Spraying contractors who work terraces and wet fields keep asking us for a crop-spraying quadcopter that two people can bring in a van and fly within minutes. Think 300 a year at a middle price. It carries 12 litres (12 kg) and hovers for 9 minutes with a full tank on about 4 kW. I want it at 17.5 kg ready to fly without liquid, with full lift at least 1.8 times take-off weight for gusts. It should put out at least 2.5 litres a minute over a swath of 3 m or more.

These people already own 44.4 V, 16 Ah packs, 132 x 84 mm and 232 mm tall plus a handle, 4.4 kg each, with two-pole 150 A anti-spark plugs, so it has to take those. Pack and tank must both come out by hand, without tools. With the rotors turning it may be 2 m across each way. For the van it must pack into 950 x 700 mm and 750 mm high, with nothing taken off. It works outdoors from -10 to 40 °C, gets chemicals on it and is rinsed with a hose every evening. The pilot needs a forward picture, a steady height over the crop and a warning at the last litre.

We're a small metalworking and assembly shop. Plastic tooling has to be plain open-and-shut, without moving cores, and two people put each machine together with hand tools.

---

**What the brief asks of each rotor**

The 12 kg of liquid and the 4.4 kg pack are fixed. My sum of the pieces is 15.0 kg without the pack, so 19.4 kg dry and 31.4 kg at take-off. That is over the 17.5 kg asked, and I size everything for the heavier figure. Each rotor then hovers at 31.4 x 9.81 / 4 = 77 N. I set full thrust at 165 N a rotor, and a landing at twice the machine's weight.

**Blade diameter decides the flight time**

The pack holds 44.4 x 16 = 710 Wh. With 850 mm propellers I estimate 22 A for each arm in hover and 93 A in all with the spray running, or 4.1 kW. Nine minutes take 0.62 kWh. With 710 mm propellers, hover power rises roughly as one over diameter. The rotors would go from 3.9 to 4.7 kW, and with 0.2 kW for the spray nine minutes would need 0.73 kWh, more than the pack holds.

The rotors stand 960 mm apart across the body and 965 mm along it, 1,361 mm on the diagonal. Neighbouring discs clear each other by 110 mm.

**Tank in the middle, pack behind, controls in front**

The tank hangs at the centre of the rotors, so the trim barely shifts as it empties. The pack stands upright behind it; electronics, pump and camera sit in front. Putting the pack on top of the tank loses: 4.4 kg would sit above the rotors, and it would have to come off for every tank change.

Two aluminium box beams, 25 x 50 x 1.5 mm, run past the tank and join 4 mm aluminium plates above and below at each end. Carbon plates would be lighter, but these plates carry tapped holes, and we can cut and tap aluminium ourselves.

**Arms that pack without unplugging anything**

Removable arms would mean parting power leads and hoses at every trip, so the arms hinge. Folding the two arms of one side toward each other fails: their hinges are 448 mm apart and each arm is 448 mm long to its lamp, all in one plane. So all four fold the same way round, by 117 degrees. With the blades folded back along the arms, the machine packs into about 850 x 626 mm.

Full thrust puts 165 N x 0.402 m = 66 N m on a hinge. The two fork plates are 54 mm apart between their middles, so each bush carries about 1.2 kN, or 25 MPa where it sits in its 12 x 4 mm hole. The arm's tail butts on a post, and a sprung 8 mm pin drops into the tail with a taper that wedges it there. A ring of brake lining under 1.9 kN from disc springs gives about 9 N m of friction, which keeps a folded arm where it is put.

The tube is carbon, 40 x 37 mm. Just outside its bonded joint it sees 165 x 310 / 1,683 mm³ = 30 MPa. An aluminium tube of that section would weigh 189 g against 108 g.

**Motor and propeller**

A direct-drive motor avoids a gearbox. Hover takes 3.1 N m at 2,530 rpm against a lasting 3.5 N m; full thrust takes 6.6 N m at 3,700 rpm against a peak of 9. At 110 rpm per volt, 3,700 rpm needs 34 V plus the windings' losses. A pack sagged to 38 V leaves 4 V for these; whether that is enough has to be worked out from the windings' resistance. Full thrust draws about 76 A in the phases, against the controller's 80 A.

The stator and magnets are bought frameless. We turn the base, bell and shaft, and the shaft runs in a 6001 and a 6901 bearing. Thrust passes from the bell to the shaft's head, and through a retainer to the lower bearing.

At full speed a blade of about 80 g, centred some 175 mm out, pulls 0.08 x 0.175 x 387² = 2.1 kN. Eight blades a machine make 2,400 a year, which pays for two moulds, one for each hand, in glass-filled nylon. Each root is clamped on a steel bush between the hub and a grip plate, which fixes its pitch and still lets it fold by hand.

**Getting 12 litres out**

The pump gives 5 litres a minute at up to 3.5 bar. Two flat-fan nozzles under the front arms pass about 0.8 litres a minute each at 3 bar. Two spinning-disc atomisers below the rear motors have 1 mm orifices, each good for 0.62 x 0.785 mm² x 24.5 m/s, or about 0.7 litres a minute at 3 bar. Together that is about 3.0. All four outlets work in the rotors' downwash, which spreads the spray.

Where hoses cross the front hinges they hang in a free bow under the axis. The bow is practically at full stretch with the arm open and slackens as the arm folds, whichever way it goes.

A flow meter, a level switch that reads through the tank's wall, a radar under the pack and a tilting camera are there for the pilot's needs.

**Tank and pack out by hand**

The polyethylene tank is rotationally moulded with a 2.5 mm wall, which suits a large hollow piece at 300 a year. It hangs by its shoulder on two nylon guides clipped over the beams, with 2 mm of room at each side. A rib at one corner lets it in one way round only. A sprung bolt snaps over a ledge in its flank, and a like bolt holds the pack down on foam. Each has a pull knob, and the tank's hose coupling closes itself.

**Keeping rinse water off the electronics**

A printed nylon wall between the front plates, foam gaskets, pierced rubber cable seals and a membrane vent close the bay round the power board. The canopy covers the flight electronics. Speed controllers sit on the arms in sealed, finned cases, in the downwash.

**Making 300 a year**

Plates and brackets are laser-cut, and bent where needed. Motor mounts and controller saddles are sawn from our own extruded sections, so their bores and pads need little milling. Feet and stalks are moulded as half shells that open along the pull. Holes across the pull, as in the canopy's flanks and the spray bars' tabs, are drilled afterwards in jigs, so no mould needs a moving core. The bay wall, guides and latch tower are printed: most have undercuts or cross bores that would need one, and they are few.

**Assembly and service**

The beams go on the lower plates, then the power board and bay wall. Finished arms are laid in and wired while the forks are open from above. The top plates come down over the posts, whose ends locate them, and are bolted. Landing gear, pump, camera, pack cradle and canopy follow. The propellers go on last, after the rotation check. Four screws free the canopy.

**Check against the brief**

- Payload of 12 litres: met by estimate, about 13.5 to the brim.
- Dry mass of 17.5 kg: missed, at 19.4 kg. I know no cheap way to shed 1.9 kg, and carbon frame plates wouldn't do it, since the aluminium ones weigh only 1.3 kg in all: will you take 19.4 kg?
- Nine minutes of hover: met on paper with 87% of a new pack used, but not shown for a cold or worn one; what used packs give at -10 °C has to be measured.
- About 4 kW: met by estimate, 4.1 kW with a full tank, falling as it empties.
- Lift: 4 x 165 / 308 = 2.1 times take-off weight by the motors' torque and current, and 4 x 156 / 308 = 2.0 times from a pack sagged to 38 V; to be tested, since the windings' losses at 38 V aren't yet worked out, nor the blade's neck proved in bending.
- Flow: about 3.0 litres a minute before hose losses; to be tested. Swath: to be tested.
- Size: 1,815 mm over the discs, against 2,000; packed 850 x 626 x 669 mm, against 950 x 700 x 750. Met.
- Flying within minutes: not shown; two people have to be timed from van to take-off.
- Landing at twice the weight: legs and sockets still to be worked out, with one skid touching first.
- Customers' pack: it fits, but with only 0.5 mm of room in front and behind where it passes the frame plates; to be tested with used packs, and the plates' openings must grow if any binds.
- Tank and pack out without tools: met.
- Forward picture, height and last-litre warning: fitted; to be tested over a crop, the level switch first, since it stands 3 mm off the tank's wall; if it misreads, its bracket must press it on.
- Rinsing, chemicals and temperature: to be tested.
- Tooling: met. Hand assembly: met for the final build only; the tank's spin welds and the press fits of bushes, bearings and shafts need machines beforehand. The tank's moulder must do the welds, at a price, and a hand-worked arbor press the fits. Price: not costed; it needs quotes for moulds and bought pieces.

One weak spot stays open: hover leaves only 13% on the motors' lasting torque. Their heat in 40 °C air, with the load shared unevenly, has to be worked out and measured before release; if they overheat, they need a bigger stator. Plugs inside the bay rely on its seals. A short could set a lead alight, so each arm's feed has a fuse, soldered under the power board in the 12 mm above the floor plate. Full thrust draws about 68 A a feed, or 68 x 44.4 / 38 = 79 A once the pack sags to 38 V. An 80 A fuse would have next to nothing in hand and could drop the machine in a gust, so these are 100 A. Whether they safely break a short on a full pack is to be tested on the bench. Four feeds at 79 A and 5 A for the spray would make 321 A, over the 300 A peak of the pack's plug, so each speed controller is set to draw 73 A at most, or 297 A in all. At 38 V that leaves about 156 N a rotor. But 297 A is only 1% under the peak, and pump and atomisers at their rated 270 W would take 7 A, not 5. The setting must come down by the controllers' error, once that and the peak of customers' own plugs are known. Losing one rotor loses the machine, so the flight controller is set to keep it inside a mapped field, and it flies only with nobody in there. A safe distance for people beyond the edge is missed: it has to be worked out from the machine's speed and height, and from how far it and a torn-off blade can fly once a rotor fails. Holding the machine back instead would leave narrow terraces unsprayed. The blade root is the piece to prove first: I estimate a peak of 53 MPa at its eye against about 90 for wet, warm nylon, and bending from thrust adds to that at the neck. Wet blades at 40 °C must outlast a run above full speed behind a screen before anyone flies; a thicker neck, if needed, adds pull. Neither that distance nor a thicker neck is in the model that follows, and it isn't released before the measurement of the motors' heat, the fuses' test, the field limit with people's distance from it, and this run are done.

design.py (build123d, millimetres) builds the pieces and their assembly, and ends with product, the parts list, where each made piece names the folder of its shop programs. Its other words: bodies: what moves as one, the first standing still; joins: how the copies of a body hold; joints: a tree, each at 0 in the pose drawn; stops: copies that meet at the end of a range; springs: their two ends; cables: drawn only; order: each copy with the way it comes from, and how far; show: about six seconds of the product at work; yearly: how many are made in a year; spec: the ratings, loads, sizes and flows of such a product; drives: what moves each axis; tools: tool points with their payload; balances: it walks, flies, swims or balances. Part 1 of 4:

FILE: design.py
"""Crop-spraying quadcopter: 12 litres, 1,361 mm between opposite rotors, four folding arms."""
from functools import cache
from math import asin, atan2, cos, degrees, hypot, pi, radians, sin, tan

from build123d import *


# ---------------------------------------------------------------- layout
ARM_Z = 483                          # height of the arms' axes
PIVOT_X, PIVOT_Y = 172, 224          # fold axes
ARM_ANGLE = 40
ARM_LENGTH = 402                     # fold axis to rotor axis
DRAFT = 1
CLEAR = {3: 3.4, 4: 4.5, 5: 5.5}     # clearance holes
PITCH = {3: 0.5, 4: 0.7, 5: 0.8, 6: 1, 8: 1.25}

# ---------------------------------------------------------------- frame: plates are drawn for the rear and turned round for the front
FORK_GAP, PLATE_T = 50, 4
BELLY_Z, DECK_Z = ARM_Z - FORK_GAP / 2 - PLATE_T, ARM_Z + FORK_GAP / 2 + PLATE_T
BODY_HALF, BAY_Y = 117, 101
HORN = [(BODY_HALF, BAY_Y), (BODY_HALF, 118), (191, 222), (191, 245), (152, 245), (128, 221)]
PLATE_BROW = [(106, 221), (95, 231), (77, 236)]
WELL_W, WELL_L, WELL_Y = 140, 85, 153.5
BEAM_W, BEAM_WALL, BEAM_LENGTH = 25, 1.5, 368
BEAM_X = BODY_HALF - BEAM_W / 2
BEAM_PORT_D = 34
LEG_Y, SOCKET_BOLT_Y, INNER_BOLT_X = 155, 21, 80
BEAM_BOLT_YS = (112, LEG_Y - SOCKET_BOLT_Y, LEG_Y + SOCKET_BOLT_Y)
RIM_SCREWS = [(side * INNER_BOLT_X, y) for side in (1, -1) for y in (120, 187)]
COVER_SCREWS = [(64, 211), (-64, 211)]
INLET_Y, INLET_W, INLET_L, INLET_SCREW_X = 213, 28, 14, 20  # battery socket
COVER_WALL, COVER_BACK, COVER_FLOOR_Y = 2.2, 185, 205
COVER_SECTIONS = [(0, 102, 221, 30), (FORK_GAP - 0.4, 115, 235.5, 38)]  # height, half width, reach, corner
GUIDE_T, GUIDE_WALL, GUIDE_CLIP, GUIDE_BARB, GUIDE_LENGTH = 4, 2, 2.5, 0.7, 140
KEY_T, KEY_REACH = 4, 12.5  # a rib that lets the tank in one way round only

# ---------------------------------------------------------------- sealed bay: a wall between the front plates, and the canopy over it
BAY_HALF, BAY_FRONT, BAY_BACK, BAY_WALL, BAY_RIM, BAY_CORNER, VENT_HOLE = 87.5, -204.5, -101.5, 2, 5, 8, 5
FOAM_T, FOAM_GAP, HATCH_L = 3, 2, 88  # gaskets as cut and as squeezed; the opening over the power board
SEAL_X, SEAL_Y, SEAL_D = 66, -191, 16  # in the floor
# The cables' ways through the seals: place and diameter
SIDE_WAYS = {"minus": (-1, 10.3, 6.5), "plus": (1, 3, 6.5), "front upper": (-10, -3.5, 4.5), "front lower": (-3.5, -8.5, 4.5), "front signal": (-9.5, 4.5, 3.5),
             "rear upper": (9.5, -3, 4.5), "rear lower": (4, -8, 4.5), "rear signal": (6, 9.2, 3.5), "atomiser": (8, 4.3, 3)}
FLOOR_WAYS = {"pump": (-4, 0, 4), "speed": (0.5, 0, 2), "meter": (0, -4.6, 2.5), "camera": (4.2, -1.7, 2.5), "level": (4.2, 1.7, 2.5), "radar": (0, 4.6, 2.5)}

# ---------------------------------------------------------------- latches of tank and battery: x toward what they hold, from the housing's face
BOLT_D, BOLT_FLAT, BOLT_OUT, BOLT_IN, BOLT_STEM_D, BOLT_THREAD, BOLT_TRAVEL = 12, 4.5, 9, 8, 6, 7, 10
LATCH_D, LATCH_LENGTH, LATCH_PLAY, LATCH_SPRING_D, LATCH_WIRE = 16, GUIDE_WALL + BEAM_W, 0.3, 10, 0.8
LATCH_SEAT = BEAM_WALL - LATCH_LENGTH
LATCH_Y, LATCH_Z, KNOB_D, KNOB_H = -30, 498, 20, 9  # the tank's, through the left beam

# ---------------------------------------------------------------- fold: x along the arm from the fold axis
TUBE_D, TUBE_BORE = 40, 37
ROOT_D, ROOT_FLAT, ROOT_BORE, ROOT_THROAT, THROAT_TO = 48, 22, 31, 22, 63
COLLAR_FROM, COLLAR_TO, SPIGOT_D, SPIGOT_TO = 22, 42, 36.7, 92
TAIL_X, TAIL_W, TAIL_FOOT_X, TAIL_FOOT_Z, TAIL_STEP_X, TAIL_TOP = -52, 28, -20, 5, -27, 15
RAMP, RAMP_DROP, RAMP_TO = 20, 5, -33  # lifts the lock's pin as the arm opens
EAR_X, EAR_Z, EAR_LEAD, ROOT_CORNER, CHEEK_R = -14, 12, 1, 6, 3
ROOT_BOLT_X = 58
PIVOT_D, BUSH_D, BUSH_FLANGE_D, BUSH_FLANGE_T = 10, 12, 18, 2
POST_D, POST_X, DOWEL_D, DOWEL_L = 12, -44, 7, 3.5  # a post's two ends dowel the plates to each other
POST_Y = (TAIL_W + POST_D) / 2
FOLD = round(degrees(atan2(POST_Y, POST_X) - asin((ROOT_D + POST_D) / 2 / hypot(POST_X, POST_Y))), 1)
LOCK_X, LOCK_Y, LOCK_FLANGE_D, LOCK_FLANGE_T = -42, -5, 17, 1.5
LOCK_D, LOCK_PLAY, LOCK_HOLE, LOCK_DEPTH, LOCK_TAPER, LOCK_TRAVEL, LOCK_STEM_D = 8, 0.04, 8.2, 4, 8, 5, 4.6
LOCK_HOLE_Y = LOCK_Y - (LOCK_HOLE - LOCK_D + LOCK_PLAY) / 2  # off the pin's axis, so that its taper wedges the tail against the post
HOUSING_D, HOUSING_FOOT, HOUSING_BOSS_D, LOCK_HEAD, LOCK_SEAT, LOCK_TOP, LOCK_THREAD = 12, 16, 11, 22.5, 33.5, 35, 8.5
SPRING_D, SPRING_WIRE, SPRING_PILOT_D = 7.5, 0.7, 5.8
# Two disc springs draw the root onto a ring of brake lining with 1.9 kN: 9 N m keep a folded arm in place, and an open one from rattling
FRICTION_RING, PIVOT_WASHER, DISC_SPRING, DISC_STACK = (BUSH_FLANGE_D + 0.4, 28, FORK_GAP / 2 - ROOT_FLAT), (10.5, 20, 2), (10.2, 23, 1.25), 3
UPPER_SHOULDER, LOWER_SHOULDER, PIVOT_THREAD = 8, FRICTION_RING[2] + PLATE_T + PIVOT_WASHER[2] + DISC_STACK, 9

# ---------------------------------------------------------------- clamps on the arm tube
RING_R, LUG_W, LUG_Z, SLIT, CLAMP_BOLT_Z = 22.5, 16, -31, 3, -26
MOUNT_LENGTH, MOUNT_TOP, PAD_T, PAD_D, NECK_W = 72, 29, 5, 70, 28
MOUNT_BOLT_X, STALK_BOLT_X = 24, 14.2
MOTOR_SCREWS = [(x, y) for x in (10, -10) for y in (28, -28)]
MOUNT_PORT_D, RETAINER_ROOM_D, LENS_SCREW_Y = 11, 24, (LUG_W + SLIT) / 4
KEY_SCREW_X, KEY_SCREW_SINK = -26, (7.5, 4.2)  # under the motor; its tip stands in the tube's wall and sets the rotor upright
TUBE_END = ARM_LENGTH + 26
SADDLE_X, SADDLE_LENGTH, SADDLE_TOP, SADDLE_W, SADDLE_BORE = ARM_LENGTH - 97, 44, 27, 26, TUBE_D + 0.4
CASE_X, CASE_L, CASE_W, CASE_H, CASE_LUG, TRAY_T, TRAY_SINK_D = ARM_LENGTH - 86, 86, 38, 30, 3, 3, 6.8
CASE_SCREWS = [(x, y) for x in (38.5, -38.5) for y in (14.5, -14.5)]
TRAY_SCREW_XS, CASE_PORT_X, CASE_PORT_D, CASE_SOCKET_Z = (ARM_LENGTH - 94, ARM_LENGTH - 81), ARM_LENGTH - 108, 16, 12
FIN_GAPS, FIN_PITCH, FIN_GAP, FIN_DEPTH = 11, 5.5, 3.5, 11
HANGER_XS, HANGER_LENGTH, HANGER_WING, HANGER_Z, HANGER_T, LINK_Y, LINK_DROP = (124, 216), 12, 34, -19, 5, 28, 24

# ---------------------------------------------------------------- motor: z from the mount's pad
SHAFT_D, SHAFT_NECK_D, SHAFT_HEAD_D = 12, 15, 18
LOWER_BEARING, UPPER_BEARING = (12, 28, 8), (12, 24, 6)  # 6001 and 6901
LOWER_Z, UPPER_Z, PILOT_D = -2, 44, 36
FLANGE_T, POST_TOP = 8, 52
LEAD_SLOT_W, LEAD_SLOT_X, LEAD_SLOT_Z, LEAD_SLOT_R = 16, -20.5, 3, 5  # for three leads of 12 AWG
STATOR_D, STATOR_BORE, STATOR_Z, STACK, TEETH, POLES, AIR_GAP = 64, 36, 17, 30, 24, 28, 0.5
YOKE_D, YOKE_Z, YOKE_H = 73, 15, 34
BELL_D, BELL_RIM, BELL_CEILING, BELL_TOP, BOSS_D, BOSS_TOP = 77, 9.5, 55, 60, 34, 63
VENTS, VENT_D, VENT_R = 6, 10, 24
FLUTES, FLUTE_D, FLUTE_DEPTH, FLUTE_Z = 8, 10, 0.6, 18
HUB_SCREWS = [(x, y) for x in (9.2, -9.2) for y in (9.2, -9.2)]
BLADE_PIVOT, HUB_W, HUB_T, GRIP_T, WASHER_T = 32, 28, 6, 3, 0.5
SHANK_W, SHANK_T, SHANK_TO, BLADE_BUSH_D, SHANK_PLAY, GATE_FLAT = 32, 9, 15, 12, 0.3, 0.8
BLEND_TO, BLEND_W, BLEND_T = 30, 14, 2.6  # the shank runs out into the aerofoil
SHANK_WEB, SHANK_RIM, SHANK_BOSS_D, POCKET_TO, POCKET_DRAFT = 4.5, 3.5, 21, 24, 5  # the shank is cored out from both faces
BLADE_BOLT_HOLE, BLADE_NIP = 5.1, 0.1  # the bush is this much shorter than shank and washers, so that the bolt clamps them
GRIP_GAP = SHANK_T + 2 * WASHER_T
GRIP_Z = BOSS_TOP + HUB_T + GRIP_GAP
BLADE_Z = BOSS_TOP + HUB_T + WASHER_T + SHANK_T / 2
BLADE_FOLD = round(90 + degrees(atan2(SHANK_PLAY, HUB_W / 2)), 1)
# From the pivot, chord, leading edge's y, its z, pitch angle, thickness. The blade rises from its shank, so that its own pull takes the thrust's moment off the root
BLADE = [(9, 30, 15, 0, 0, 5.6), (23, 35, 16, 0.3, 1, 5.6), (34, 45, 17, 4, 15, 5.6), (48, 55, 18.5, 8, 23, 5.4),
         (68, 62, 21, 10.5, 24, 5), (96, 65, 22, 11, 21, 4.5), (136, 62, 22, 10, 18, 4.3), (186, 57, 21, 9, 15, 4.1),
         (236, 49, 19, 7, 13, 3.7), (286, 41, 17, 5, 11, 3.2), (331, 33, 15, 3, 10, 2.8), (363, 27, 14, 2, 9, 2.6),
         (379, 24, 13, 2, 9, 2.4), (387, 21, 12, 4, 8, 2.4), (393, 17, 10, 8, 8, 2.6)]
CAMBER = 0.035

# ---------------------------------------------------------------- lights: z outward from the mount's end
LENS_D, LENS_H, LENS_WALL, LENS_RIM_D, LENS_RIM_T, LENS_SPIGOT = 42, 10, 2, 51, 3, 3
LIGHT_D, LIGHT_Z, LIGHT_SCREW_X, BOARD_T = 34, -1, 12, 1.6

# ---------------------------------------------------------------- stalk: x outward from the rotor axis, y up from the arm's axis
STALK = [(-19, -22), (-19, -33), (-8, -44), (-9, -58), (8, -100), (14, -135), (12, -172), (9, -198), (27, -198),
         (27, -179), (49, -158), (9, -62), (8, -44), (19, -33), (19, -22)]
STALK_HALF, STALK_WALL = 10, 2
STALK_VENT, STALK_VENT_D, STALK_VENT_RING = (0, -52), 4, 10
ATOMISER_X, ATOMISER_Z, ATOMISER_NECK_D, ATOMISER_FLATS, COLLAR_D, COLLAR_H = 43, -196, 28, 26.4, 35, 13
STALK_BOLTS = [(22, -140), (18, ATOMISER_Z + COLLAR_H / 2), (65, ATOMISER_Z + COLLAR_H / 2)]

# ---------------------------------------------------------------- spray bar, along the front arms
BAR_X, BAR_L, BAR_W, BAR_H, BAR_Z, BAR_WALL = 172, 274, 82, 21, -83, 2
BAR_WINDOW_X, BAR_WINDOW = 74, (60, 54)
EYE_W, EYE_D, TAB_T = 7, 14, 3
HOOD_X, HOOD_W, HOOD_H, HOOD_BRIM, HOOD_DRAFT, NOZZLE_D = 181, 72, 29, 87, 4, 12
HOOD_SCREWS = [(x, y) for x in (24, -24) for y in (24, -24)]
FEED_BOW_Z, ONWARD_BOW_Z = -126, -82  # where the bows of the bar's two hoses meet the fold axis

# ---------------------------------------------------------------- landing gear
SKID_X, SKID_D, SKID_LENGTH, LEG_D, GEAR_WALL, LEG_SPLAY = 178, 20, 420, 25, 1.2, 12
FOOT_R, FOOT_STRAIGHT, FOOT_WALL, FOOT_NECK_D, FOOT_NECK = 24, 132, 2.2, 32, 52
FOOT_BOLT_X, FOOT_LEG_BOLT, FOOT_SEAT, FOOT_GAP, FOOT_RIB_XS = 32, 38, 16.5, 0.5, (-58, -9, 9, 50)
LEG_REACH = (BELLY_Z - FOOT_R) / cos(radians(LEG_SPLAY))  # skid axis to belly
LEG_TOP_X = SKID_X - LEG_REACH * sin(radians(LEG_SPLAY))
LEG_LENGTH, SOCKET_FLOOR, SOCKET_DEPTH, SOCKET_D, SOCKET_BORE, SOCKET_BOLT = 420, 8, 46, 32, LEG_D + 0.1, 33
SOCKET_FLANGE, SOCKET_FLANGE_X, SOCKET_T = (42, 54, 6), 4, 11  # sides and corner; thickness on the leg's axis

# ---------------------------------------------------------------- canopy
CANOPY_FRONT, CANOPY_BACK, CANOPY_CORNER, CANOPY_WALL, CANOPY_DRAFT, CANOPY_BLEND = -240, -104, 40, 2, 2, 5
CANOPY_RIM = [(-260, 501), (-229, 501), (-222, DECK_Z + FOAM_GAP), (-80, DECK_Z + FOAM_GAP)]
CANOPY_ROOF = [(-260, 540), (-178, 587), (-80, 587)]
CHANNEL_FLOOR, CHANNEL_HALF, CHANNEL_SLOPE = [(-260, 529), (-184, 573), (-80, 573)], 43, 40
DOME_Y, DOME_D, DOME_TOP = -180, 52, 577
AERIAL_X, AERIAL_Y, AERIAL_D, AERIAL_H = 101, -150, 15, 32
CANOPY_SCREW_YS, CANOPY_SCREW_Z = (-LEG_Y - 7, -LEG_Y + 7), DECK_Z + 11
SHEET_T, DECK_HALF, DECK_FROM, DECK_TO, DECK_ARM, DECK_LIP = 2, 87, -204, -113, 28, 17

# ---------------------------------------------------------------- tank: front view, side view, plan and edge radius of each part
TANK_WALL, TANK_HALF, TANK_SUMP_Z = 2.5, 88, 170
TANK_BELLY = ([(-TANK_HALF, 545), (-TANK_HALF, 230), (-20, 182), (20, 182), (TANK_HALF, 230), (TANK_HALF, 545)],
              [(-99, 545), (-99, 230), (-20, 182), (20, 182), (99, 230), (99, 545)],
              [(-60, -110), (60, -110), (100, -62), (100, 62), (60, 110), (-40, 110), (-100, 38), (-100, -62)], 12)  # one rear corner clears the key
TANK_SHOULDER = ([(-114, DECK_Z), (114, DECK_Z), (114, 585), (60, 620), (-102, 620), (-114, 596)],
                 [(-102, DECK_Z), (102, DECK_Z), (102, 575), (30, 622), (-30, 622), (-102, 575)], None, 9)
TANK_HUMP = ([(-110, 570), (-12, 570), (-12, 641), (-90, 649), (-110, 612)],
             [(-27, 570), (27, 570), (24, 660), (-24, 660)], None, 11)
TANK_PEDESTAL = ([(-42, 570), (42, 570), (42, 624), (-42, 624)],
                 [(-62, 570), (20, 570), (20, 630), (-62, 630)],
                 [(-22, -64), (22, -64), (46, -38), (46, 30), (-46, 30), (-46, -38)], 7)
HANDLE = [(-27, 585), (26, 585), (73, 657), (-27, 670)]
HANDLE_T, HANDLE_W = 17, 26
GRIP_X, GRIP_W, GRIP_FROM, GRIP_FLOOR = 9, 36, -10, 606  # a trough for the fingers, under the handle and behind it
LEDGE_Z, LEDGE_DEPTH = LATCH_Z - BOLT_FLAT - 1.5, 10  # along the left flank, for the latch
FILLER_X, FILLER_Z, FILLER_TILT, FILLER_BOSS_D, FILLER_HOLE = 92, 604, 33, 86, 50
NECK_THREAD, NECK_PITCH, NECK_FLANGE, NECK_H, NECK_RELIEF, NECK_RELIEF_D = 72, 3, 4, 22, 5, 68
CAP_D, CAP_H, CAP_WALL, CAP_SKIRT, CAP_RIBS, CAP_RIB_D = 84, 22, 3, 3.8, 12, 3.6
GASKET_D, GASKET_BORE, GASKET_T, GASKET_SEAT = 68.6, 58, 2, 1
BREATHER_Y, BREATHER_Z, BREATHER_HOLE, OUTLET_HOLE = -36, 624, 16, 18

# ---------------------------------------------------------------- battery, pump, camera, boards
BATTERY_W, BATTERY_L, BATTERY_H = 132, 84, 232
CUSHION, CUSHION_GAP, CUSHION_Y = (110, 8, 6), 4, 34  # two strips of foam press the pack up against its latch
RADAR, RADAR_SCREWS = (70, 50, 18), [(x, y) for x in (20, -20) for y in (12, -12)]
CRADLE_T, CRADLE_Z, CRADLE_HALF, CRADLE_L, CRADLE_LIP, CRADLE_SKIRT = 1.5, 312, 68.5, 80, 88, 17
PUMP_Y, PUMP_TOP, PUMP_OUTLET_Z, PUMP_INLET_Z, METER_Z = -137, 440, 341, 305, 247
BRACKET_Y, BRACKET_W, BRACKET_T, BRACKET_Z, BRACKET_REACH = -106, 44, 4, 366, 31
BRACKET_SCREWS = [(14, -128), (-14, -128)]
LEVEL_SENSOR, LEVEL_Z = (16, 26, 4), 240  # on a tail of the bracket; it trips with a litre left
PUMP_SCREWS = [(x, z) for x in (12, -12) for z in (376, 424)]
BLEED_X, BLEED_Y = -50, -198
CAMERA_Y, CAMERA_Z, CAMERA_FRONT, CAMERA_BACK, CAMERA_W, CAMERA_H, CAMERA_DROP = -182, 435, -34, -12, 68, 28, 8
YOKE_W, YOKE_R, YOKE_CORNER, YOKE_SCREW_X = 36, 8, 3, 7
POWER_Y, POWER_W, POWER_L, POWER_T, POWER_SOCKET_Y, STANDOFF_H = -LEG_Y, 80, 92, 2, 12, 12
POWER_INLET_X, POWER_INLET_PITCH, POWER_OUTLET_X, POWER_OUTLET_Y = 5, 14, 24, -40
THROTTLE_X, THROTTLE_Y, SPRAY_SOCKET_X, SPRAY_SOCKET_Y, SPEED_SOCKET_X = 35, 29, 19, 39, 13
POWER_SCREWS = [(x, y) for x in (35, -35) for y in (40, -40)]
XT90, XT90_PITCH = (22, 21, 10), 10.9  # what stands out of a mated plug
FUSE, ARM_FUSES = (12, 10, 6), [(x, y) for x in (13, -13) for y in (20, -20)]  # under the power board

UP = (Align.CENTER, Align.CENTER, Align.MIN)
DOWN = (Align.CENTER, Align.CENTER, Align.MAX)
CUT = Mode.SUBTRACT
X, Y, Z = Vector(1, 0, 0), Vector(0, 1, 0), Vector(0, 0, 1)


# ================================================================ sketches and features that many pieces use
def outline(points, plane=Plane.XY, inset=0, corner=0):
    """A closed polygon on a plane, drawn in by inset, with round corners."""
    corners = [Vector(p) for p in points]
    following = [*corners[1:], corners[0]]
    inward = Z if sum(a.cross(b).Z for a, b in zip(corners, following)) > 0 else -Z
    normals = [inward.cross(b - a).normalized() for a, b in zip(corners, following)]
    corners = [p + (m + n) * (inset / (1 + m.dot(n))) for p, m, n in zip(corners, [normals[-1], *normals], normals)]
    with BuildSketch(plane) as sketch:
        Polygon(*corners[::int(inward.Z)], align=None)
        if corner:
            fillet(sketch.vertices(), corner)
    return sketch.sketch


def mirrored(half):
    return [*half, *[(-x, y) for x, y in reversed(half)]]


def turn(profile, axis=Axis.Z, mode=Mode.ADD):
    """Revolves a profile of (radius, place along the axis)."""
    across = Z if axis.direction == X else X
    revolve(Face(Wire.make_polygon([axis.position + across * r + axis.direction * s for r, s in profile])), axis, mode=mode)


def rod(at, along, d, length, mode=Mode.ADD, draft=0):
    """A round feature that starts at a point; with draft it narrows on its way."""
    plane = Plane(at, z_dir=along)
    far = d / 2 - length * tan(radians(draft))
    add(Solid.make_cone(d / 2, far, length, plane) if draft else Solid.make_cylinder(d / 2, length, plane), mode=mode)


def hole(at, along, d, depth, draft=0):
    rod(at, along, d, depth, CUT, draft)


def cross_hole(at, along, d, reach=60):
    hole(Vector(at) - along * reach, along, d, 2 * reach)


def tapped(at, along, size, depth):
    """A blind thread, with the tap drill three pitches deeper."""
    core, plane = (size - PITCH[size]) / 2, Plane(at, z_dir=along)
    end = depth + 3 * PITCH[size]
    profile = [(0, 0), (size / 2, 0), (size / 2, depth), (core, depth), (core, end), (0, end + core * tan(radians(31)))]
    revolve(Face(Wire.make_polygon([plane.from_local_coords((r, 0, s)) for r, s in profile])), Axis(at, along), mode=CUT)


def strip(points, plane, thickness, radius):
    """The section of a bent sheet, from the corners of its middle line."""
    with BuildSketch(plane) as sketch:
        with BuildLine():
            FilletPolyline(*points, radius=radius + thickness / 2)
            offset(amount=thickness / 2, side=Side.BOTH, kind=Kind.ARC)
        make_face()
        for end, before in ((points[0], points[1]), (points[-1], points[-2])):
            with Locations(Location(end, degrees(atan2(end[1] - before[1], end[0] - before[0])))):
                Rectangle(thickness, 2 * thickness, align=(Align.MIN, Align.CENTER), mode=CUT)
    return sketch.sketch


def ring(bore, d, height):
    with BuildPart() as part:
        Cylinder(d / 2, height, align=UP)
        Hole(bore / 2)
    return part.part


def facing(at, way):
    """Places a screw, nut or washer at a point, its z pointing this way."""
    return Plane(at, z_dir=way).location


ARM_HEADINGS = (180 + ARM_ANGLE, -ARM_ANGLE, ARM_ANGLE, 180 - ARM_ANGLE)  # front left, front right, rear right, rear left
ARM_PLACES = [Pos(x * PIVOT_X, y * PIVOT_Y, ARM_Z) * Rot(Z=heading) for (x, y), heading in zip(((-1, -1), (1, -1), (1, 1), (-1, 1)), ARM_HEADINGS)]


def at_rear_forks(x, y):
    return [tuple((arm * Pos(x, y)).position)[:2] for arm in ARM_PLACES[2:]]


# ================================================================ frame
def horn_plate(brow, *holes):
    """What all four frame plates share: two horns, and the holes of folds and beams. holes: more of them, as (places, diameter)."""
    with BuildPart() as part:
        extrude(outline(mirrored(HORN + brow), corner=5), PLATE_T, dir=Z)
        for places, d in ((at_rear_forks(0, 0), BUSH_D), (at_rear_forks(POST_X, POST_Y), DOWEL_D), *holes):
            with Locations(*places):
                Hole(d / 2)
        with Locations(*[(side * BEAM_X, y) for side in (1, -1) for y in BEAM_BOLT_YS]):
            Hole(CLEAR[4] / 2)
    return part.part


FORK_THREADS = [*RIM_SCREWS, (INLET_SCREW_X, INLET_Y), (-INLET_SCREW_X, INLET_Y)]
LOCK_SEATS = (at_rear_forks(LOCK_X, LOCK_Y), HOUSING_D)
LOWER_HOLES = ((COVER_SCREWS, CLEAR[3]), ([(side * INNER_BOLT_X, y) for side in (1, -1) for y in BEAM_BOLT_YS[1:]], CLEAR[4]))


def make_fork_plate():
    with BuildPart() as part:
        add(horn_plate(PLATE_BROW, LOCK_SEATS, *LOWER_HOLES, (FORK_THREADS, 3)))  # M3
        with BuildSketch():
            with Locations((0, WELL_Y)):
                RectangleRounded(WELL_W, WELL_L, 2)
            with Locations((0, INLET_Y)):
                RectangleRounded(INLET_W, INLET_L, 2)
        extrude(amount=PLATE_T, mode=CUT)
    return part.part


def make_nose_plate():
    """The roof of the sealed bay: it is open only between the bay and the canopy."""
    with BuildPart() as part:
        add(horn_plate(PLATE_BROW, LOCK_SEATS, (RIM_SCREWS, 3)))  # M3
        with BuildSketch():
            with Locations((0, -POWER_Y)):
                RectangleRounded(WELL_W, HATCH_L, 2)
        extrude(amount=PLATE_T, mode=CUT)
    return part.part


FLOOR_THREADS = [*[(-x, -POWER_Y - y, 3) for x, y in POWER_SCREWS], *[(-x, -y, 4) for x, y in BRACKET_SCREWS],
                 (YOKE_SCREW_X, -CAMERA_Y, 3), (-YOKE_SCREW_X, -CAMERA_Y, 3), (-BLEED_X, -BLEED_Y, 6)]


def make_floor_plate():
    with BuildPart() as part:
        add(horn_plate([], *LOWER_HOLES, ([(-SEAL_X, -SEAL_Y)], SEAL_D)))
        for x, y, size in FLOOR_THREADS:
            cross_hole((x, y, 0), Z, size)
    return part.part


LATCH_HOLES = [(-1, LATCH_D + 0.5), (1, BOLT_STEM_D + 0.5)]  # in a beam's inner and outer wall


def make_side_beam():
    with BuildPart() as part:
        with BuildSketch(Plane.XZ):
            Rectangle(BEAM_W, FORK_GAP)
            Rectangle(BEAM_W - 2 * BEAM_WALL, FORK_GAP - 2 * BEAM_WALL, mode=CUT)
        extrude(amount=BEAM_LENGTH / 2, both=True)
        for side in (1, -1):
            cross_hole((0, side * LEG_Y, 0), X, BEAM_PORT_D)
            for y in BEAM_BOLT_YS:
                cross_hole((0, side * y, 0), Z, CLEAR[4])
        for wall, d in LATCH_HOLES:
            hole((0, -LATCH_Y, LATCH_Z - ARM_Z), X * wall, d, BEAM_W)
    return part.part


POST_THREAD = 12
POST_END = [(DOWEL_D / 2 - 0.4, DOWEL_L), (DOWEL_D / 2 - 0.015, DOWEL_L - 0.6), (DOWEL_D / 2 - 0.015, 0), (POST_D / 2 - 0.3, 0), (POST_D / 2, -0.3)]  # outward from the plate's face


def make_stop_post():
    with BuildPart() as part:
        turn([(0, -DOWEL_L), *[(r, -s) for r, s in POST_END], *[(r, FORK_GAP + s) for r, s in POST_END[::-1]], (0, FORK_GAP + DOWEL_L)])
        tapped((0, 0, -DOWEL_L), Z, 4, POST_THREAD)
        tapped((0, 0, FORK_GAP + DOWEL_L), -Z, 4, POST_THREAD)
    return part.part


COVER_OPENING = Plane((0, COVER_BACK, 0), z_dir=(0, 1, -tan(radians(3))))


def cover_form(inset=0):
    """The chin's tub as a solid, drawn in by inset."""
    with BuildPart() as part:
        for z, half, reach, corner in COVER_SECTIONS:
            with BuildSketch(Plane.XY.offset(z)):
                RectangleRounded(2 * (half - inset), 2 * (reach - inset), corner - inset)
        loft(ruled=True)
    return part.part


def make_end_cover():
    """Closes the nose between the plates, and the tail."""
    with BuildPart() as part:
        add(cover_form())
        with BuildPart(mode=CUT):
            add(cover_form(COVER_WALL))
            split(bisect_by=Plane.XY.offset(COVER_WALL))
        split(bisect_by=COVER_OPENING)
        with Locations((0, COVER_FLOOR_Y)):
            Box(2 * (INNER_BOLT_X + 8), 40, 2 * COVER_WALL, align=(Align.CENTER, Align.MAX, Align.CENTER), mode=CUT)
        for x, y in COVER_SCREWS:
            rod((x, y, 0), Z, 7, 9, draft=DRAFT)
            hole((x, y, 0), Z, 2.4, 9)
    return part.part


def bay_plan(width):
    """A band round the sealed bay."""
    with BuildSketch() as sketch:
        with Locations((0, (BAY_FRONT + BAY_BACK) / 2)):
            for inset, mode in ((0, Mode.ADD), (width, CUT)):
                RectangleRounded(2 * (BAY_HALF - inset), BAY_BACK - BAY_FRONT - 2 * inset, BAY_CORNER - inset, mode=mode)
    return sketch.sketch


BAY_H, BAY_RIB_YS = FORK_GAP - FOAM_GAP, (-120, -179)


def make_bay_wall():
    """Stands in a fillet of elastic sealant on the floor plate, centred between the beams by four ribs."""
    with BuildPart() as part:
        extrude(bay_plan(BAY_WALL), BAY_H)
        extrude(Pos(Z=BAY_H) * bay_plan(BAY_RIM), -BAY_WALL)
        for side in (1, -1):
            with Locations(*[(side * (BAY_HALF - 0.3 + BODY_HALF - BEAM_W) / 2, y) for y in BAY_RIB_YS]):
                Box(BODY_HALF - BEAM_W - 0.3 - BAY_HALF, BAY_WALL, BAY_H, align=UP)
        cross_hole((0, -LEG_Y, FORK_GAP / 2), X, BEAM_PORT_D, BODY_HALF)
        cross_hole((0, BAY_FRONT, FORK_GAP / 2), Y, VENT_HOLE, BAY_RIM)
    return part.part


def make_bay_gasket():
    with BuildPart() as part:
        extrude(bay_plan(BAY_RIM), FOAM_T)
    return part.part


# ================================================================ guides and latches
def guide_clip():
    """A channel that snaps over a beam from inside: x from the beam's inner face, z from its top. The tank's shoulder lies on it."""
    out, low = BEAM_W + 0.2, -FORK_GAP - 0.2
    section = [(0, 0), (out, 0), (out, -GUIDE_BARB), (out + 2, 0.5), (out + 2, GUIDE_T - 2), (out, GUIDE_T), (1, GUIDE_T), (-GUIDE_WALL, 0), (-GUIDE_WALL, low - GUIDE_CLIP),
               (out + 2, low - GUIDE_CLIP), (out + 2, low - 0.5), (out, low + GUIDE_BARB), (out, low), (0, low)]
    with BuildPart() as part:
        extrude(outline(section, Plane.XZ), GUIDE_LENGTH / 2, both=True)
    return part.part


GUIDE_PEG = Vector(0, -LATCH_Y, LATCH_Z - DECK_Z + PLATE_T)


def make_tank_guide():
    with BuildPart() as part:
        add(guide_clip())
        rod(GUIDE_PEG, X, LATCH_D, 2 * BEAM_WALL)  # keeps it from sliding along the beam
    return part.part


def latch_bore():
    """The room for a latch's bolt and spring; its step ends the bolt's travel."""
    with BuildPart() as part:
        rod((0, 0, 0), -X, BOLT_D + 2 * LATCH_PLAY, BOLT_IN + BOLT_TRAVEL)
        split(bisect_by=Plane.XY.offset(-BOLT_FLAT - LATCH_PLAY))
        rod((0, 0, 0), -X, LATCH_SPRING_D + 0.6, -LATCH_SEAT)
        rod((0, 0, 0), -X, BOLT_STEM_D + 2 * LATCH_PLAY, LATCH_LENGTH)
    return part.part


def make_latch_guide():
    """The left guide: it has the key, and the barrel of the tank's latch, whose spring bears on the beam's outer wall."""
    with BuildPart() as part:
        add(guide_clip())
        rod(GUIDE_PEG, X, LATCH_D, BEAM_W - BEAM_WALL - 0.5)
        add(Pos(GUIDE_PEG - X * GUIDE_WALL) * Rot(Z=180) * latch_bore(), mode=CUT)
        key = [(0, 0), (-KEY_REACH, 0), (-KEY_REACH, -20), (0, -FORK_GAP)]
        extrude(outline(key, Plane.XZ.offset(GUIDE_LENGTH / 2)), KEY_T, dir=Y)
    return part.part


BATTERY_Z = CRADLE_Z + CRADLE_T + CUSHION_GAP
TOWER_X, TOWER_H, TOWER_FOOT = BATTERY_W / 2 + 1, BATTERY_Z + BATTERY_H + BOLT_FLAT - DECK_Z - CRADLE_T, 4


def make_latch_tower():
    """Holds the battery's latch over the pack's top; it stands on the cradle's right lip, under that lip's two screws."""
    foot, r = -TOWER_H + TOWER_FOOT, LATCH_D / 2 + 1
    with BuildPart() as part:
        extrude(outline(mirrored([(r, 0), (28, foot), (CRADLE_L / 2, foot), (CRADLE_L / 2, -TOWER_H)]), Plane.YZ), CRADLE_LIP - TOWER_X, dir=-X)
        extrude(outline(mirrored([(5, -r - 3), (15, foot + 3)]), Plane.YZ, corner=3), LATCH_LENGTH, dir=-X, mode=CUT)
        rod((0, 0, 0), -X, 2 * r, LATCH_LENGTH)
        add(latch_bore(), mode=CUT)
        for x, y in RIM_SCREWS[:2]:
            hole((TOWER_X - x, WELL_Y - y, -TOWER_H), Z, CLEAR[3], TOWER_FOOT)
    return part.part


BOLT_END, BOLT_RELIEF = -LATCH_LENGTH - BOLT_THREAD, (3.8, 2)
BOLT = [(2, BOLT_END), (2.5, BOLT_END + 0.5), (2.5, -LATCH_LENGTH), (BOLT_STEM_D / 2, -LATCH_LENGTH), (BOLT_STEM_D / 2, -BOLT_IN), (BOLT_D / 2, -BOLT_IN), (BOLT_D / 2, BOLT_OUT)]
BOLT_BEVEL = [(0, BOLT_D / 2), (BOLT_OUT, BOLT_D / 2 - BOLT_OUT)]


def relief(d, width, shoulder, axis):
    """The run-out of a thread, from its shoulder on; width has the sign of the way to the thread."""
    turn([(d / 2, shoulder), (d, shoulder), (d, shoulder + width), (d / 2, shoulder + width)], axis, CUT)


def make_latch_bolt():
    """What comes down on its bevel pushes it back; its flat underside then holds that down."""
    with BuildPart() as part:
        turn([(0, BOLT_END), *BOLT, (0, BOLT_OUT)], Axis.X)
        relief(BOLT_RELIEF[0], -BOLT_RELIEF[1], -LATCH_LENGTH, Axis.X)
        split(bisect_by=Plane.XY.offset(-BOLT_FLAT))
        extrude(outline([*BOLT_BEVEL, (BOLT_OUT, BOLT_D / 2)], Plane.XZ), BOLT_D, both=True, mode=CUT)
    return part.part


def make_latch_spring():
    return ring(LATCH_SPRING_D - 2 * LATCH_WIRE, LATCH_SPRING_D, -LATCH_SEAT - BOLT_IN)


def make_battery_cushion():
    with BuildPart() as part:
        Box(*CUSHION, align=UP)
    return part.part


# ================================================================ canopy and what it covers
def prism(line, inset, bottom):
    """All that lies under a line of the side view, less a skin of inset."""
    (y0, _), (y1, _) = line[0], line[-1]
    with BuildPart() as part:
        extrude(outline([*line, (y1, bottom), (y0, bottom)], Plane.YZ, inset), 150, both=True)
    return part.part


def canopy_form(inset=0):
    """The canopy as a solid, drawn in by inset, and running on below its rim."""
    foot = DECK_Z - 20
    grow = 20 * tan(radians(CANOPY_DRAFT)) - inset
    with BuildPart() as part:
        with BuildSketch(Plane.XY.offset(foot)) as plan:
            with Locations((0, (CANOPY_FRONT + CANOPY_BACK) / 2)):
                Rectangle(2 * (BODY_HALF + grow), CANOPY_BACK - CANOPY_FRONT + 2 * grow)
            fillet(plan.vertices().group_by(Axis.Y)[0], CANOPY_CORNER + grow)
            fillet(plan.vertices().group_by(Axis.Y)[-1], 8 + grow)
        extrude(amount=100, taper=CANOPY_DRAFT)
        add(prism(CANOPY_ROOF, inset, foot - 10), mode=Mode.INTERSECT)
        # The channel down the middle
        half, flank = CHANNEL_HALF + inset * tan(radians(CHANNEL_SLOPE / 2)), 40 / tan(radians(CHANNEL_SLOPE))
        loft([outline(mirrored([(half, z - 1.08 * inset), (half + flank, z - 1.08 * inset + 40)]), Plane.XZ.offset(-y)) for y, z in CHANNEL_FLOOR], ruled=True, mode=CUT)
        fillet([edge for edge in part.edges() if edge.bounding_box().min.Z > DECK_Z], CANOPY_BLEND - inset)
        with BuildPart() as dome:
            rod((0, DOME_Y, DOME_TOP - inset), -Z, DOME_D - 2 * inset, 30, draft=-5)
            fillet(dome.edges().sort_by(Axis.Z)[-1], CANOPY_BLEND - 1 - inset)
    return part.part


def canopy_blank():
    with BuildPart() as part:
        add(canopy_form())
        add(canopy_form(CANOPY_WALL), mode=CUT)
        add(prism(CANOPY_RIM, 0, DECK_Z - 40), mode=CUT)
        for side in (1, -1):
            cross_hole((side * AERIAL_X, AERIAL_Y, CANOPY_ROOF[1][1]), Z, 8.2, 4)
    return part.part


def make_canopy():
    with BuildPart() as part:
        add(canopy_blank())
        for side in (1, -1):
            for y in CANOPY_SCREW_YS:
                cross_hole(*canopy_screw(side, y), CLEAR[3], 4)
    return part.part


def canopy_screw(side, y):
    """Where a screw's head lies on the canopy's flank, and the way that it faces."""
    lean = radians(CANOPY_DRAFT)
    return Vector(side * (BODY_HALF - (CANOPY_SCREW_Z - DECK_Z) * tan(lean)), y, CANOPY_SCREW_Z), Vector(side * cos(lean), 0, sin(lean))


GASKET_OUT, GASKET_IN, GASKET_BACK, GASKET_WIPE = 1, 8.5, 4, 1.2  # from the canopy's skin


def canopy_plan(inset, back):
    with BuildSketch() as sketch:
        with Locations((0, CANOPY_FRONT + inset)):
            Rectangle(2 * (BODY_HALF - inset), CANOPY_BACK - back - CANOPY_FRONT - inset, align=(Align.CENTER, Align.MIN))
        fillet(sketch.vertices().group_by(Axis.Y)[0], CANOPY_CORNER - inset)
        fillet(sketch.vertices().group_by(Axis.Y)[-1], 3)
    return sketch.sketch


def make_canopy_gasket():
    """Lies under the canopy's rim; in front, where the rim hangs lower, it wipes the inside of the wall."""
    with BuildPart() as part:
        with BuildSketch():
            add(canopy_plan(-GASKET_OUT, -GASKET_OUT))
            split(bisect_by=Plane.ZX.offset(CANOPY_RIM[2][0]))
            add(canopy_plan(CANOPY_WALL - GASKET_WIPE, 0))
            add(canopy_plan(GASKET_IN, GASKET_BACK), mode=CUT)
            with Locations((0, -LEG_Y)):  # round the deck's arms
                Rectangle(2 * (BODY_HALF - CANOPY_WALL), DECK_ARM + 1, mode=CUT)
        extrude(amount=FOAM_T)
    return part.part


DECK_SLOT_Y, DECK_SLOT, CLINCH_HOLE = SEAL_Y, (66, 13), 4.2


def deck_line():
    x = BODY_HALF - CANOPY_WALL - SHEET_T / 2
    return mirrored([(x - DECK_LIP * tan(radians(CANOPY_DRAFT)), DECK_Z + DECK_LIP), (x - SHEET_T / 2 * tan(radians(CANOPY_DRAFT)), DECK_Z + SHEET_T / 2)])


def deck_plan(span):
    """The deck from above, with its two arms reaching over span."""
    with BuildSketch() as sketch:
        with Locations((0, (DECK_FROM + DECK_TO) / 2)):
            RectangleRounded(2 * DECK_HALF, DECK_TO - DECK_FROM, 5)
        with Locations((0, -LEG_Y)):
            Rectangle(span, DECK_ARM)
        with Locations((0, DECK_SLOT_Y)):
            SlotOverall(*DECK_SLOT, mode=CUT)
        with Locations(*[(x, -y) for x, y in RIM_SCREWS]):
            Circle(CLEAR[3] / 2, mode=CUT)
    return sketch.sketch


def make_controller_deck():
    """Carries the flight electronics; clinch nuts in its two lips take the canopy's screws."""
    with BuildPart() as part:
        extrude(strip(deck_line(), Plane.XZ.offset(LEG_Y), SHEET_T, SHEET_T), DECK_ARM / 2, both=True)
        extrude(Pos(Z=DECK_Z) * deck_plan(2 * DECK_HALF), SHEET_T)
        for side in (1, -1):
            for y in CANOPY_SCREW_YS:
                cross_hole(*canopy_screw(side, y), CLINCH_HOLE, 6)
    return part.part


def make_power_board():
    with BuildPart() as part:
        with BuildSketch():
            RectangleRounded(POWER_W, POWER_L, 4)
            with Locations(*POWER_SCREWS):
                Circle(3.2 / 2, mode=CUT)
            with GridLocations(2 * POWER_INLET_X, POWER_INLET_PITCH, 2, 2):
                Circle(4.4 / 2, mode=CUT)  # for the battery's leads
        extrude(amount=POWER_T)
    return part.part


# ================================================================ tank
def tank_part(front, side, plan, radius):
    """A convex part of the tank from its views, with every edge rounded."""
    with BuildPart() as part:
        extrude(outline(front, Plane.XZ, radius), 150, both=True)
        extrude(outline(side, Plane.YZ, radius), 150, both=True, mode=Mode.INTERSECT)
        if plan:
            extrude(outline(plan, Plane.XY, radius), 700, dir=Z, mode=Mode.INTERSECT)
        offset(amount=radius, kind=Kind.ARC)
    return part.part


FILLER = Pos(FILLER_X, 0, FILLER_Z) * Rot(Y=FILLER_TILT)
FILLER_AXIS = Vector(sin(radians(FILLER_TILT)), 0, cos(radians(FILLER_TILT)))


@cache
def tank_form():
    """The tank as a solid."""
    with BuildPart() as part:
        add(tank_part(*TANK_BELLY))
        extrude(outline([(-BODY_HALF, LEDGE_Z), (LEDGE_DEPTH - TANK_HALF, LEDGE_Z), (LEDGE_DEPTH - TANK_HALF, 600), (-BODY_HALF, 600)], Plane.XZ, corner=5), 150, both=True, mode=CUT)
        fillet(part.edges(Select.NEW), 3)
        for views in (TANK_SHOULDER, TANK_HUMP, TANK_PEDESTAL):
            add(tank_part(*views))
        with BuildPart(mode=CUT) as trough:
            with Locations((GRIP_X, GRIP_FROM, GRIP_FLOOR)):
                Box(GRIP_W, 120, 40, align=(Align.CENTER, Align.MIN, Align.MIN))
            fillet(trough.edges(), 8)
        with BuildPart() as handle:
            extrude(outline(HANDLE, Plane.XZ, corner=8), HANDLE_W / 2, both=True)
            extrude(outline(HANDLE, Plane.XZ, HANDLE_T, 6), HANDLE_W, both=True, mode=CUT)
            fillet(handle.faces().filter_by(Axis.Y).edges(), 6)
        for place, d, depth in ((FILLER, FILLER_BOSS_D, 40), (Pos(0, 0, TANK_SUMP_Z) * Rot(X=180), 38, 34)):
            with BuildPart() as boss:
                with Locations(place):
                    Cylinder(d / 2, depth, align=DOWN)
                fillet(boss.edges().filter_by(GeomType.CIRCLE), 6)
    return part.part


def make_tank():
    with BuildPart() as part:
        add(tank_form())
        offset(amount=-TANK_WALL, kind=Kind.ARC, mode=CUT)
        cross_hole(FILLER.position, FILLER_AXIS, FILLER_HOLE, 5)
        cross_hole((0, BREATHER_Y, BREATHER_Z), Z, BREATHER_HOLE, 5)
        cross_hole((0, 0, TANK_SUMP_Z), Z, OUTLET_HOLE, 5)
    return part.part


NECK_OUTSIDE = [(FILLER_HOLE / 2 - 0.1, -3), (FILLER_HOLE / 2 - 0.1, 0), (37, 0), (37, NECK_FLANGE), (NECK_RELIEF_D / 2, NECK_FLANGE),
                (NECK_RELIEF_D / 2, NECK_FLANGE + NECK_RELIEF), (NECK_THREAD / 2, NECK_FLANGE + NECK_RELIEF), (NECK_THREAD / 2, NECK_H - 2), (NECK_THREAD / 2 - 2, NECK_H)]
NECK_INSIDE = [(30, NECK_H), (30, 8), (22, 2), (22, -3)]


def make_filler_neck():
    """Bought with its cap and gasket, and spin-welded to the tank, since a rotational mould gives no thread"""
    with BuildPart() as part:
        turn(NECK_OUTSIDE + NECK_INSIDE)
    return part.part


CAP_CEILING = CAP_H - CAP_WALL
CAP_BORED = CAP_CEILING - GASKET_SEAT


def make_filler_cap():
    with BuildPart() as part:
        rod((0, 0, 0), Z, NECK_THREAD + 2 * CAP_SKIRT, CAP_H, draft=0.6)
        fillet(part.edges().sort_by(Axis.Z)[-1], 3)
        for k in range(CAP_RIBS):
            rod((Rot(Z=360 * k / CAP_RIBS) * Pos(CAP_D / 2 - CAP_RIB_D / 2, 0)).position, Z, CAP_RIB_D, CAP_H - 4, draft=2)
        rod((0, 0, CAP_H), Z, 3, 3, draft=DRAFT)  # the tether's eye swivels on a headed stud
        hole((0, 0, 0), Z, NECK_THREAD - NECK_PITCH - 0.1, CAP_CEILING, draft=0.6)  # the gasket's seat
        hole((0, 0, 0), Z, NECK_THREAD, CAP_BORED)  # M72 x 3
        hole((0, 0, CAP_BORED), -Z, NECK_THREAD + 0.3, NECK_RELIEF)
    return part.part


def make_cap_gasket():
    return ring(GASKET_BORE, GASKET_D, GASKET_T)


# ================================================================ battery cradle, pump bracket, camera yoke
CRADLE_SLOT, CRADLE_SLOTS = (30, 10), [(x, y) for x in (-40, 0, 40) for y in (-24, 0, 24)]
CRADLE_WINDOW, CRADLE_WINDOW_ZS = (32, 44, 8), (350, 414, 478)
CRADLE_BOLTS = [(y, CRADLE_Z - 10) for y in (28, -28)]


def cradle_line():
    x = CRADLE_HALF - CRADLE_T / 2
    return [(CRADLE_LIP, DECK_Z + CRADLE_T / 2), (x, DECK_Z + CRADLE_T / 2), (x, CRADLE_Z - CRADLE_SKIRT)]


def make_cradle_side():
    """Hangs by its lip in the rear bay."""
    with BuildPart() as part:
        extrude(strip(cradle_line(), Plane.XZ, CRADLE_T, CRADLE_T), CRADLE_L / 2, both=True)
        with BuildSketch(Plane.YZ):
            with Locations(*[(0, z) for z in CRADLE_WINDOW_ZS]):
                RectangleRounded(*CRADLE_WINDOW)
            with Locations(*CRADLE_BOLTS):
                Circle(CLEAR[4] / 2)
        extrude(amount=CRADLE_HALF, mode=CUT)
        for x, y in RIM_SCREWS[:2]:
            cross_hole((x, y - WELL_Y, DECK_Z), Z, CLEAR[3], 4)
    return part.part


def cradle_floor_line():
    x = CRADLE_HALF - 1.5 * CRADLE_T
    return mirrored([(x, CRADLE_Z - CRADLE_SKIRT), (x, CRADLE_Z + CRADLE_T / 2)])


def make_cradle_floor():
    with BuildPart() as part:
        extrude(strip(cradle_floor_line(), Plane.XZ, CRADLE_T, CRADLE_T), CRADLE_L / 2, both=True)
        with BuildSketch(Plane.XY.offset(CRADLE_Z)):
            with Locations(*CRADLE_SLOTS):
                SlotOverall(*CRADLE_SLOT)
            with Locations(*RADAR_SCREWS):
                Circle(CLEAR[3] / 2)
        extrude(amount=CRADLE_T, mode=CUT)
        for y, z in CRADLE_BOLTS:
            cross_hole((0, y, z), X, CLEAR[4], CRADLE_HALF)
    return part.part


BRACKET_TAIL = mirrored([(BRACKET_W / 2, BRACKET_Z), (LEVEL_SENSOR[0] / 2, BRACKET_Z - 25), (LEVEL_SENSOR[0] / 2, LEVEL_Z)])


def bracket_line():
    y, z = BRACKET_Y - BRACKET_T / 2, BELLY_Z - BRACKET_T / 2
    return [(BRACKET_Y - BRACKET_REACH, z), (y, z), (y, BRACKET_Z)]


def make_pump_bracket():
    with BuildPart() as part:
        extrude(strip(bracket_line(), Plane.YZ, BRACKET_T, BRACKET_T), BRACKET_W / 2, both=True)
        extrude(outline(BRACKET_TAIL, Plane.XZ.offset(-BRACKET_Y)), BRACKET_T, dir=-Y)
        for x, y in BRACKET_SCREWS:
            cross_hole((x, y, BELLY_Z), Z, CLEAR[4], 2 * BRACKET_T)
        for x, z in PUMP_SCREWS:
            cross_hole((x, BRACKET_Y, z), Y, CLEAR[4], 2 * BRACKET_T)
    return part.part

def yoke_line():
    x = (YOKE_W - SHEET_T) / 2
    return mirrored([(x, -YOKE_R), (x, BELLY_Z - CAMERA_Z - SHEET_T / 2)])


def make_camera_yoke():
    """About the tilt axis."""
    with BuildPart() as part:
        extrude(strip(yoke_line(), Plane.XZ, SHEET_T, SHEET_T), YOKE_R, both=True)
        fillet(part.edges().filter_by(Axis.X).group_by(Axis.Z)[0], YOKE_CORNER)
        cross_hole((0, 0, 0), X, CLEAR[4])
        for side in (1, -1):
            cross_hole((side * YOKE_SCREW_X, 0, 0), Z, CLEAR[3])
    return part.part


# ================================================================ landing gear
BELLY = Plane(Rot(Y=LEG_SPLAY))  # as a leg's socket sees it
SOCKET_HOLES = [BELLY.from_local_coords((x - LEG_TOP_X, side * SOCKET_BOLT_Y, 0)) for x in (INNER_BOLT_X, BEAM_X) for side in (1, -1)]


def socket_flange():
    with BuildSketch() as sketch:
        with Locations((SOCKET_FLANGE_X, 0)):
            RectangleRounded(*SOCKET_FLANGE)
    return sketch.sketch


def make_leg_socket():
    """z runs up the leg from where its axis meets the belly. Its wedge of a flange is the nut of four of the frame's bolts."""
    with BuildPart() as part:
        extrude(socket_flange(), SOCKET_T, both=True)
        split(bisect_by=BELLY, keep=Keep.BOTTOM)
        rod((0, 0, -SOCKET_T), -Z, SOCKET_D, SOCKET_DEPTH - SOCKET_T)
        turn([(0, -SOCKET_FLOOR), (SOCKET_BORE / 2, -SOCKET_FLOOR), (SOCKET_BORE / 2, 0.5 - SOCKET_DEPTH), (SOCKET_BORE / 2 + 0.5, -SOCKET_DEPTH), (0, -SOCKET_DEPTH)], mode=CUT)
        for at in SOCKET_HOLES:
            hole(at, -BELLY.z_dir, 4, 2 * SOCKET_T - 5)  # M4
        cross_hole((0, 0, -SOCKET_BOLT), X, CLEAR[4])
    return part.part


LEG_FROM = LEG_REACH - SOCKET_FLOOR - LEG_LENGTH  # skid axis to the leg's lower end
LEG_HOLES = [(FOOT_LEG_BOLT - LEG_FROM, X), (LEG_LENGTH + SOCKET_FLOOR - SOCKET_BOLT, X)]
SKID_HOLES = [side * LEG_Y + x for side in (1, -1) for x in (FOOT_BOLT_X, -FOOT_BOLT_X)]


def make_leg():
    with BuildPart() as part:
        add(ring(LEG_D - 2 * GEAR_WALL, LEG_D, LEG_LENGTH))
        for z, along in LEG_HOLES:
            cross_hole((0, 0, z), along, CLEAR[4])
    return part.part


def make_skid():
    with BuildPart() as part:
        with BuildSketch(Plane.XZ):
            Circle(SKID_D / 2)
            Circle(SKID_D / 2 - GEAR_WALL, mode=CUT)
        extrude(amount=SKID_LENGTH / 2, both=True)
        for y in SKID_HOLES:
            cross_hole((0, y, 0), X, CLEAR[4])
    return part.part


FOOT_BOLTS = [(FOOT_BOLT_X, 0), (-FOOT_BOLT_X, 0), (0, FOOT_LEG_BOLT)]


def foot_form(inset=0):
    with BuildPart() as part:
        with BuildSketch():
            SlotCenterToCenter(FOOT_STRAIGHT, 2 * (FOOT_R - inset))
            split(bisect_by=Plane.XZ)
        revolve(axis=Axis.X)
    return part.part


def foot_seats():
    """The room that skid and leg take."""
    with BuildPart() as part:
        rod((SKID_LENGTH / 2 - LEG_Y + 1, 0, 0), -X, SKID_D, 150)
        rod((0, LEG_FROM - 0.3, 0), Y, LEG_D, FOOT_NECK - 8)
    return part.part


@cache
def make_foot_shell_a():
    """Half of a foot that clamps leg to skid: x along the skid toward the toe, y up the leg."""
    with BuildPart() as part:
        add(foot_form())
        turn([(0, 0), (FOOT_NECK_D / 2, 0), (FOOT_NECK_D / 2, FOOT_NECK - 3), (LEG_D / 2 + 1.2, FOOT_NECK), (0, FOOT_NECK + 0.7)], Axis.Y)
        rod((0, FOOT_LEG_BOLT, 8), Z, 13, 13, draft=2)
        add(foot_form(FOOT_WALL), mode=CUT)
        with BuildPart():  # saddle ribs and bolt bosses
            with BuildSketch():
                with Locations(*[(x, 0) for x in FOOT_RIB_XS]):
                    Rectangle(1.4, 2 * FOOT_R)
            extrude(amount=FOOT_R, taper=-0.6)
            for x, y in FOOT_BOLTS[:2]:
                rod((x, y, 6), Z, 12, FOOT_R, draft=-DRAFT)
            add(foot_form(FOOT_WALL / 2), mode=Mode.INTERSECT)
        add(foot_seats(), mode=CUT)
        split(bisect_by=Plane.XY.offset(FOOT_GAP / 2))  # the bolts draw the shells onto the tubes
        with BuildSketch(Plane.XY.offset(FOOT_SEAT)):
            with Locations(*FOOT_BOLTS):
                RegularPolygon(7.2 / 2, 6, major_radius=False)  # traps an M4 nut
        extrude(amount=FOOT_R - FOOT_SEAT + 1, taper=-DRAFT, mode=CUT)
        for x, y in FOOT_BOLTS:
            cross_hole((x, y, 0), Z, CLEAR[4])
    return part.part


def make_foot_shell_b():
    with BuildPart() as part:
        add(make_foot_shell_a())
        mirror(about=Plane.YZ, mode=Mode.REPLACE)
    return part.part


# ================================================================ fold
ROOT_OUTSIDE = [(ROOT_D / 2, TAIL_X), (ROOT_D / 2, COLLAR_TO - 0.5), (ROOT_D / 2 - 0.5, COLLAR_TO), (SPIGOT_D / 2, COLLAR_TO),
                (SPIGOT_D / 2, SPIGOT_TO - 1), (SPIGOT_D / 2 - 0.6, SPIGOT_TO)]
ROOT_INSIDE = [(ROOT_BORE / 2 + 0.5, SPIGOT_TO), (ROOT_BORE / 2, SPIGOT_TO - 0.5), (ROOT_BORE / 2, THROAT_TO + 10), (ROOT_THROAT / 2, THROAT_TO), (ROOT_THROAT / 2, COLLAR_FROM - 7)]
RAMP_PLANE = Plane((0, TAIL_W / 2, TAIL_TOP - RAMP_DROP), x_dir=X, z_dir=(0, sin(radians(RAMP)), cos(radians(RAMP))))
# Side views: the harness passes under the tail and between the ears, the lock's housing over the tail
NOTCH = [(TAIL_X, TAIL_FOOT_Z), (TAIL_FOOT_X, TAIL_FOOT_Z), (TAIL_FOOT_X, EAR_Z), (COLLAR_FROM, EAR_Z), (COLLAR_FROM, -EAR_Z), (EAR_X, -EAR_Z),
         (EAR_X, EAR_LEAD - ROOT_FLAT), (EAR_X + 3 * EAR_LEAD, -ROOT_FLAT), (EAR_X + 3 * EAR_LEAD, -ROOT_D), (TAIL_X, -ROOT_D)]
STEP = [(TAIL_X, TAIL_TOP), (TAIL_STEP_X, TAIL_TOP), (TAIL_STEP_X, ROOT_FLAT - EAR_LEAD), (TAIL_STEP_X + 3 * EAR_LEAD, ROOT_FLAT), (TAIL_STEP_X + 3 * EAR_LEAD, ROOT_D), (TAIL_X, ROOT_D)]


def root_cut(points, rounded):
    with BuildSketch(Plane.XZ) as sketch:
        add(outline(points))
        fillet([v for v in sketch.vertices() if (round(v.X, 3), round(v.Y, 3)) in rounded], ROOT_CORNER)
    return sketch.sketch


def make_arm_root():
    with BuildPart() as part:
        turn([(0, TAIL_X), *ROOT_OUTSIDE, *ROOT_INSIDE, (0, ROOT_INSIDE[-1][1])], Axis.X)
        with BuildSketch(Plane.XY) as cheeks:
            with Locations((COLLAR_FROM, TAIL_W / 2)):
                Rectangle(100, 30, align=(Align.MAX, Align.MIN))
            fillet(cheeks.vertices(), CHEEK_R)
            mirror(about=Plane.XZ)
        extrude(amount=ROOT_D, both=True, mode=CUT)
        for points, rounded in ((NOTCH, NOTCH[2:5]), (STEP, STEP[1:2])):
            extrude(root_cut(points, rounded), ROOT_D, both=True, mode=CUT)
        with Locations(RAMP_PLANE * Pos(RAMP_TO, 0)):
            Box(ROOT_D, ROOT_D, RAMP_DROP + 1, align=(Align.MAX, Align.CENTER, Align.MIN), mode=CUT)
        Box(400, 100, 2 * ROOT_FLAT, mode=Mode.INTERSECT)
        cross_hole((0, 0, 0), Z, 8)  # M8 in both ears
        cross_hole((LOCK_X, LOCK_HOLE_Y, 0), Z, LOCK_HOLE)
        cross_hole((ROOT_BOLT_X, 0, 0), Y, 5)  # M5 in both walls
    return part.part


PLATE_TOP = FORK_GAP / 2 + PLATE_T
HOUSING_THREAD_TO = FORK_GAP / 2 + 1
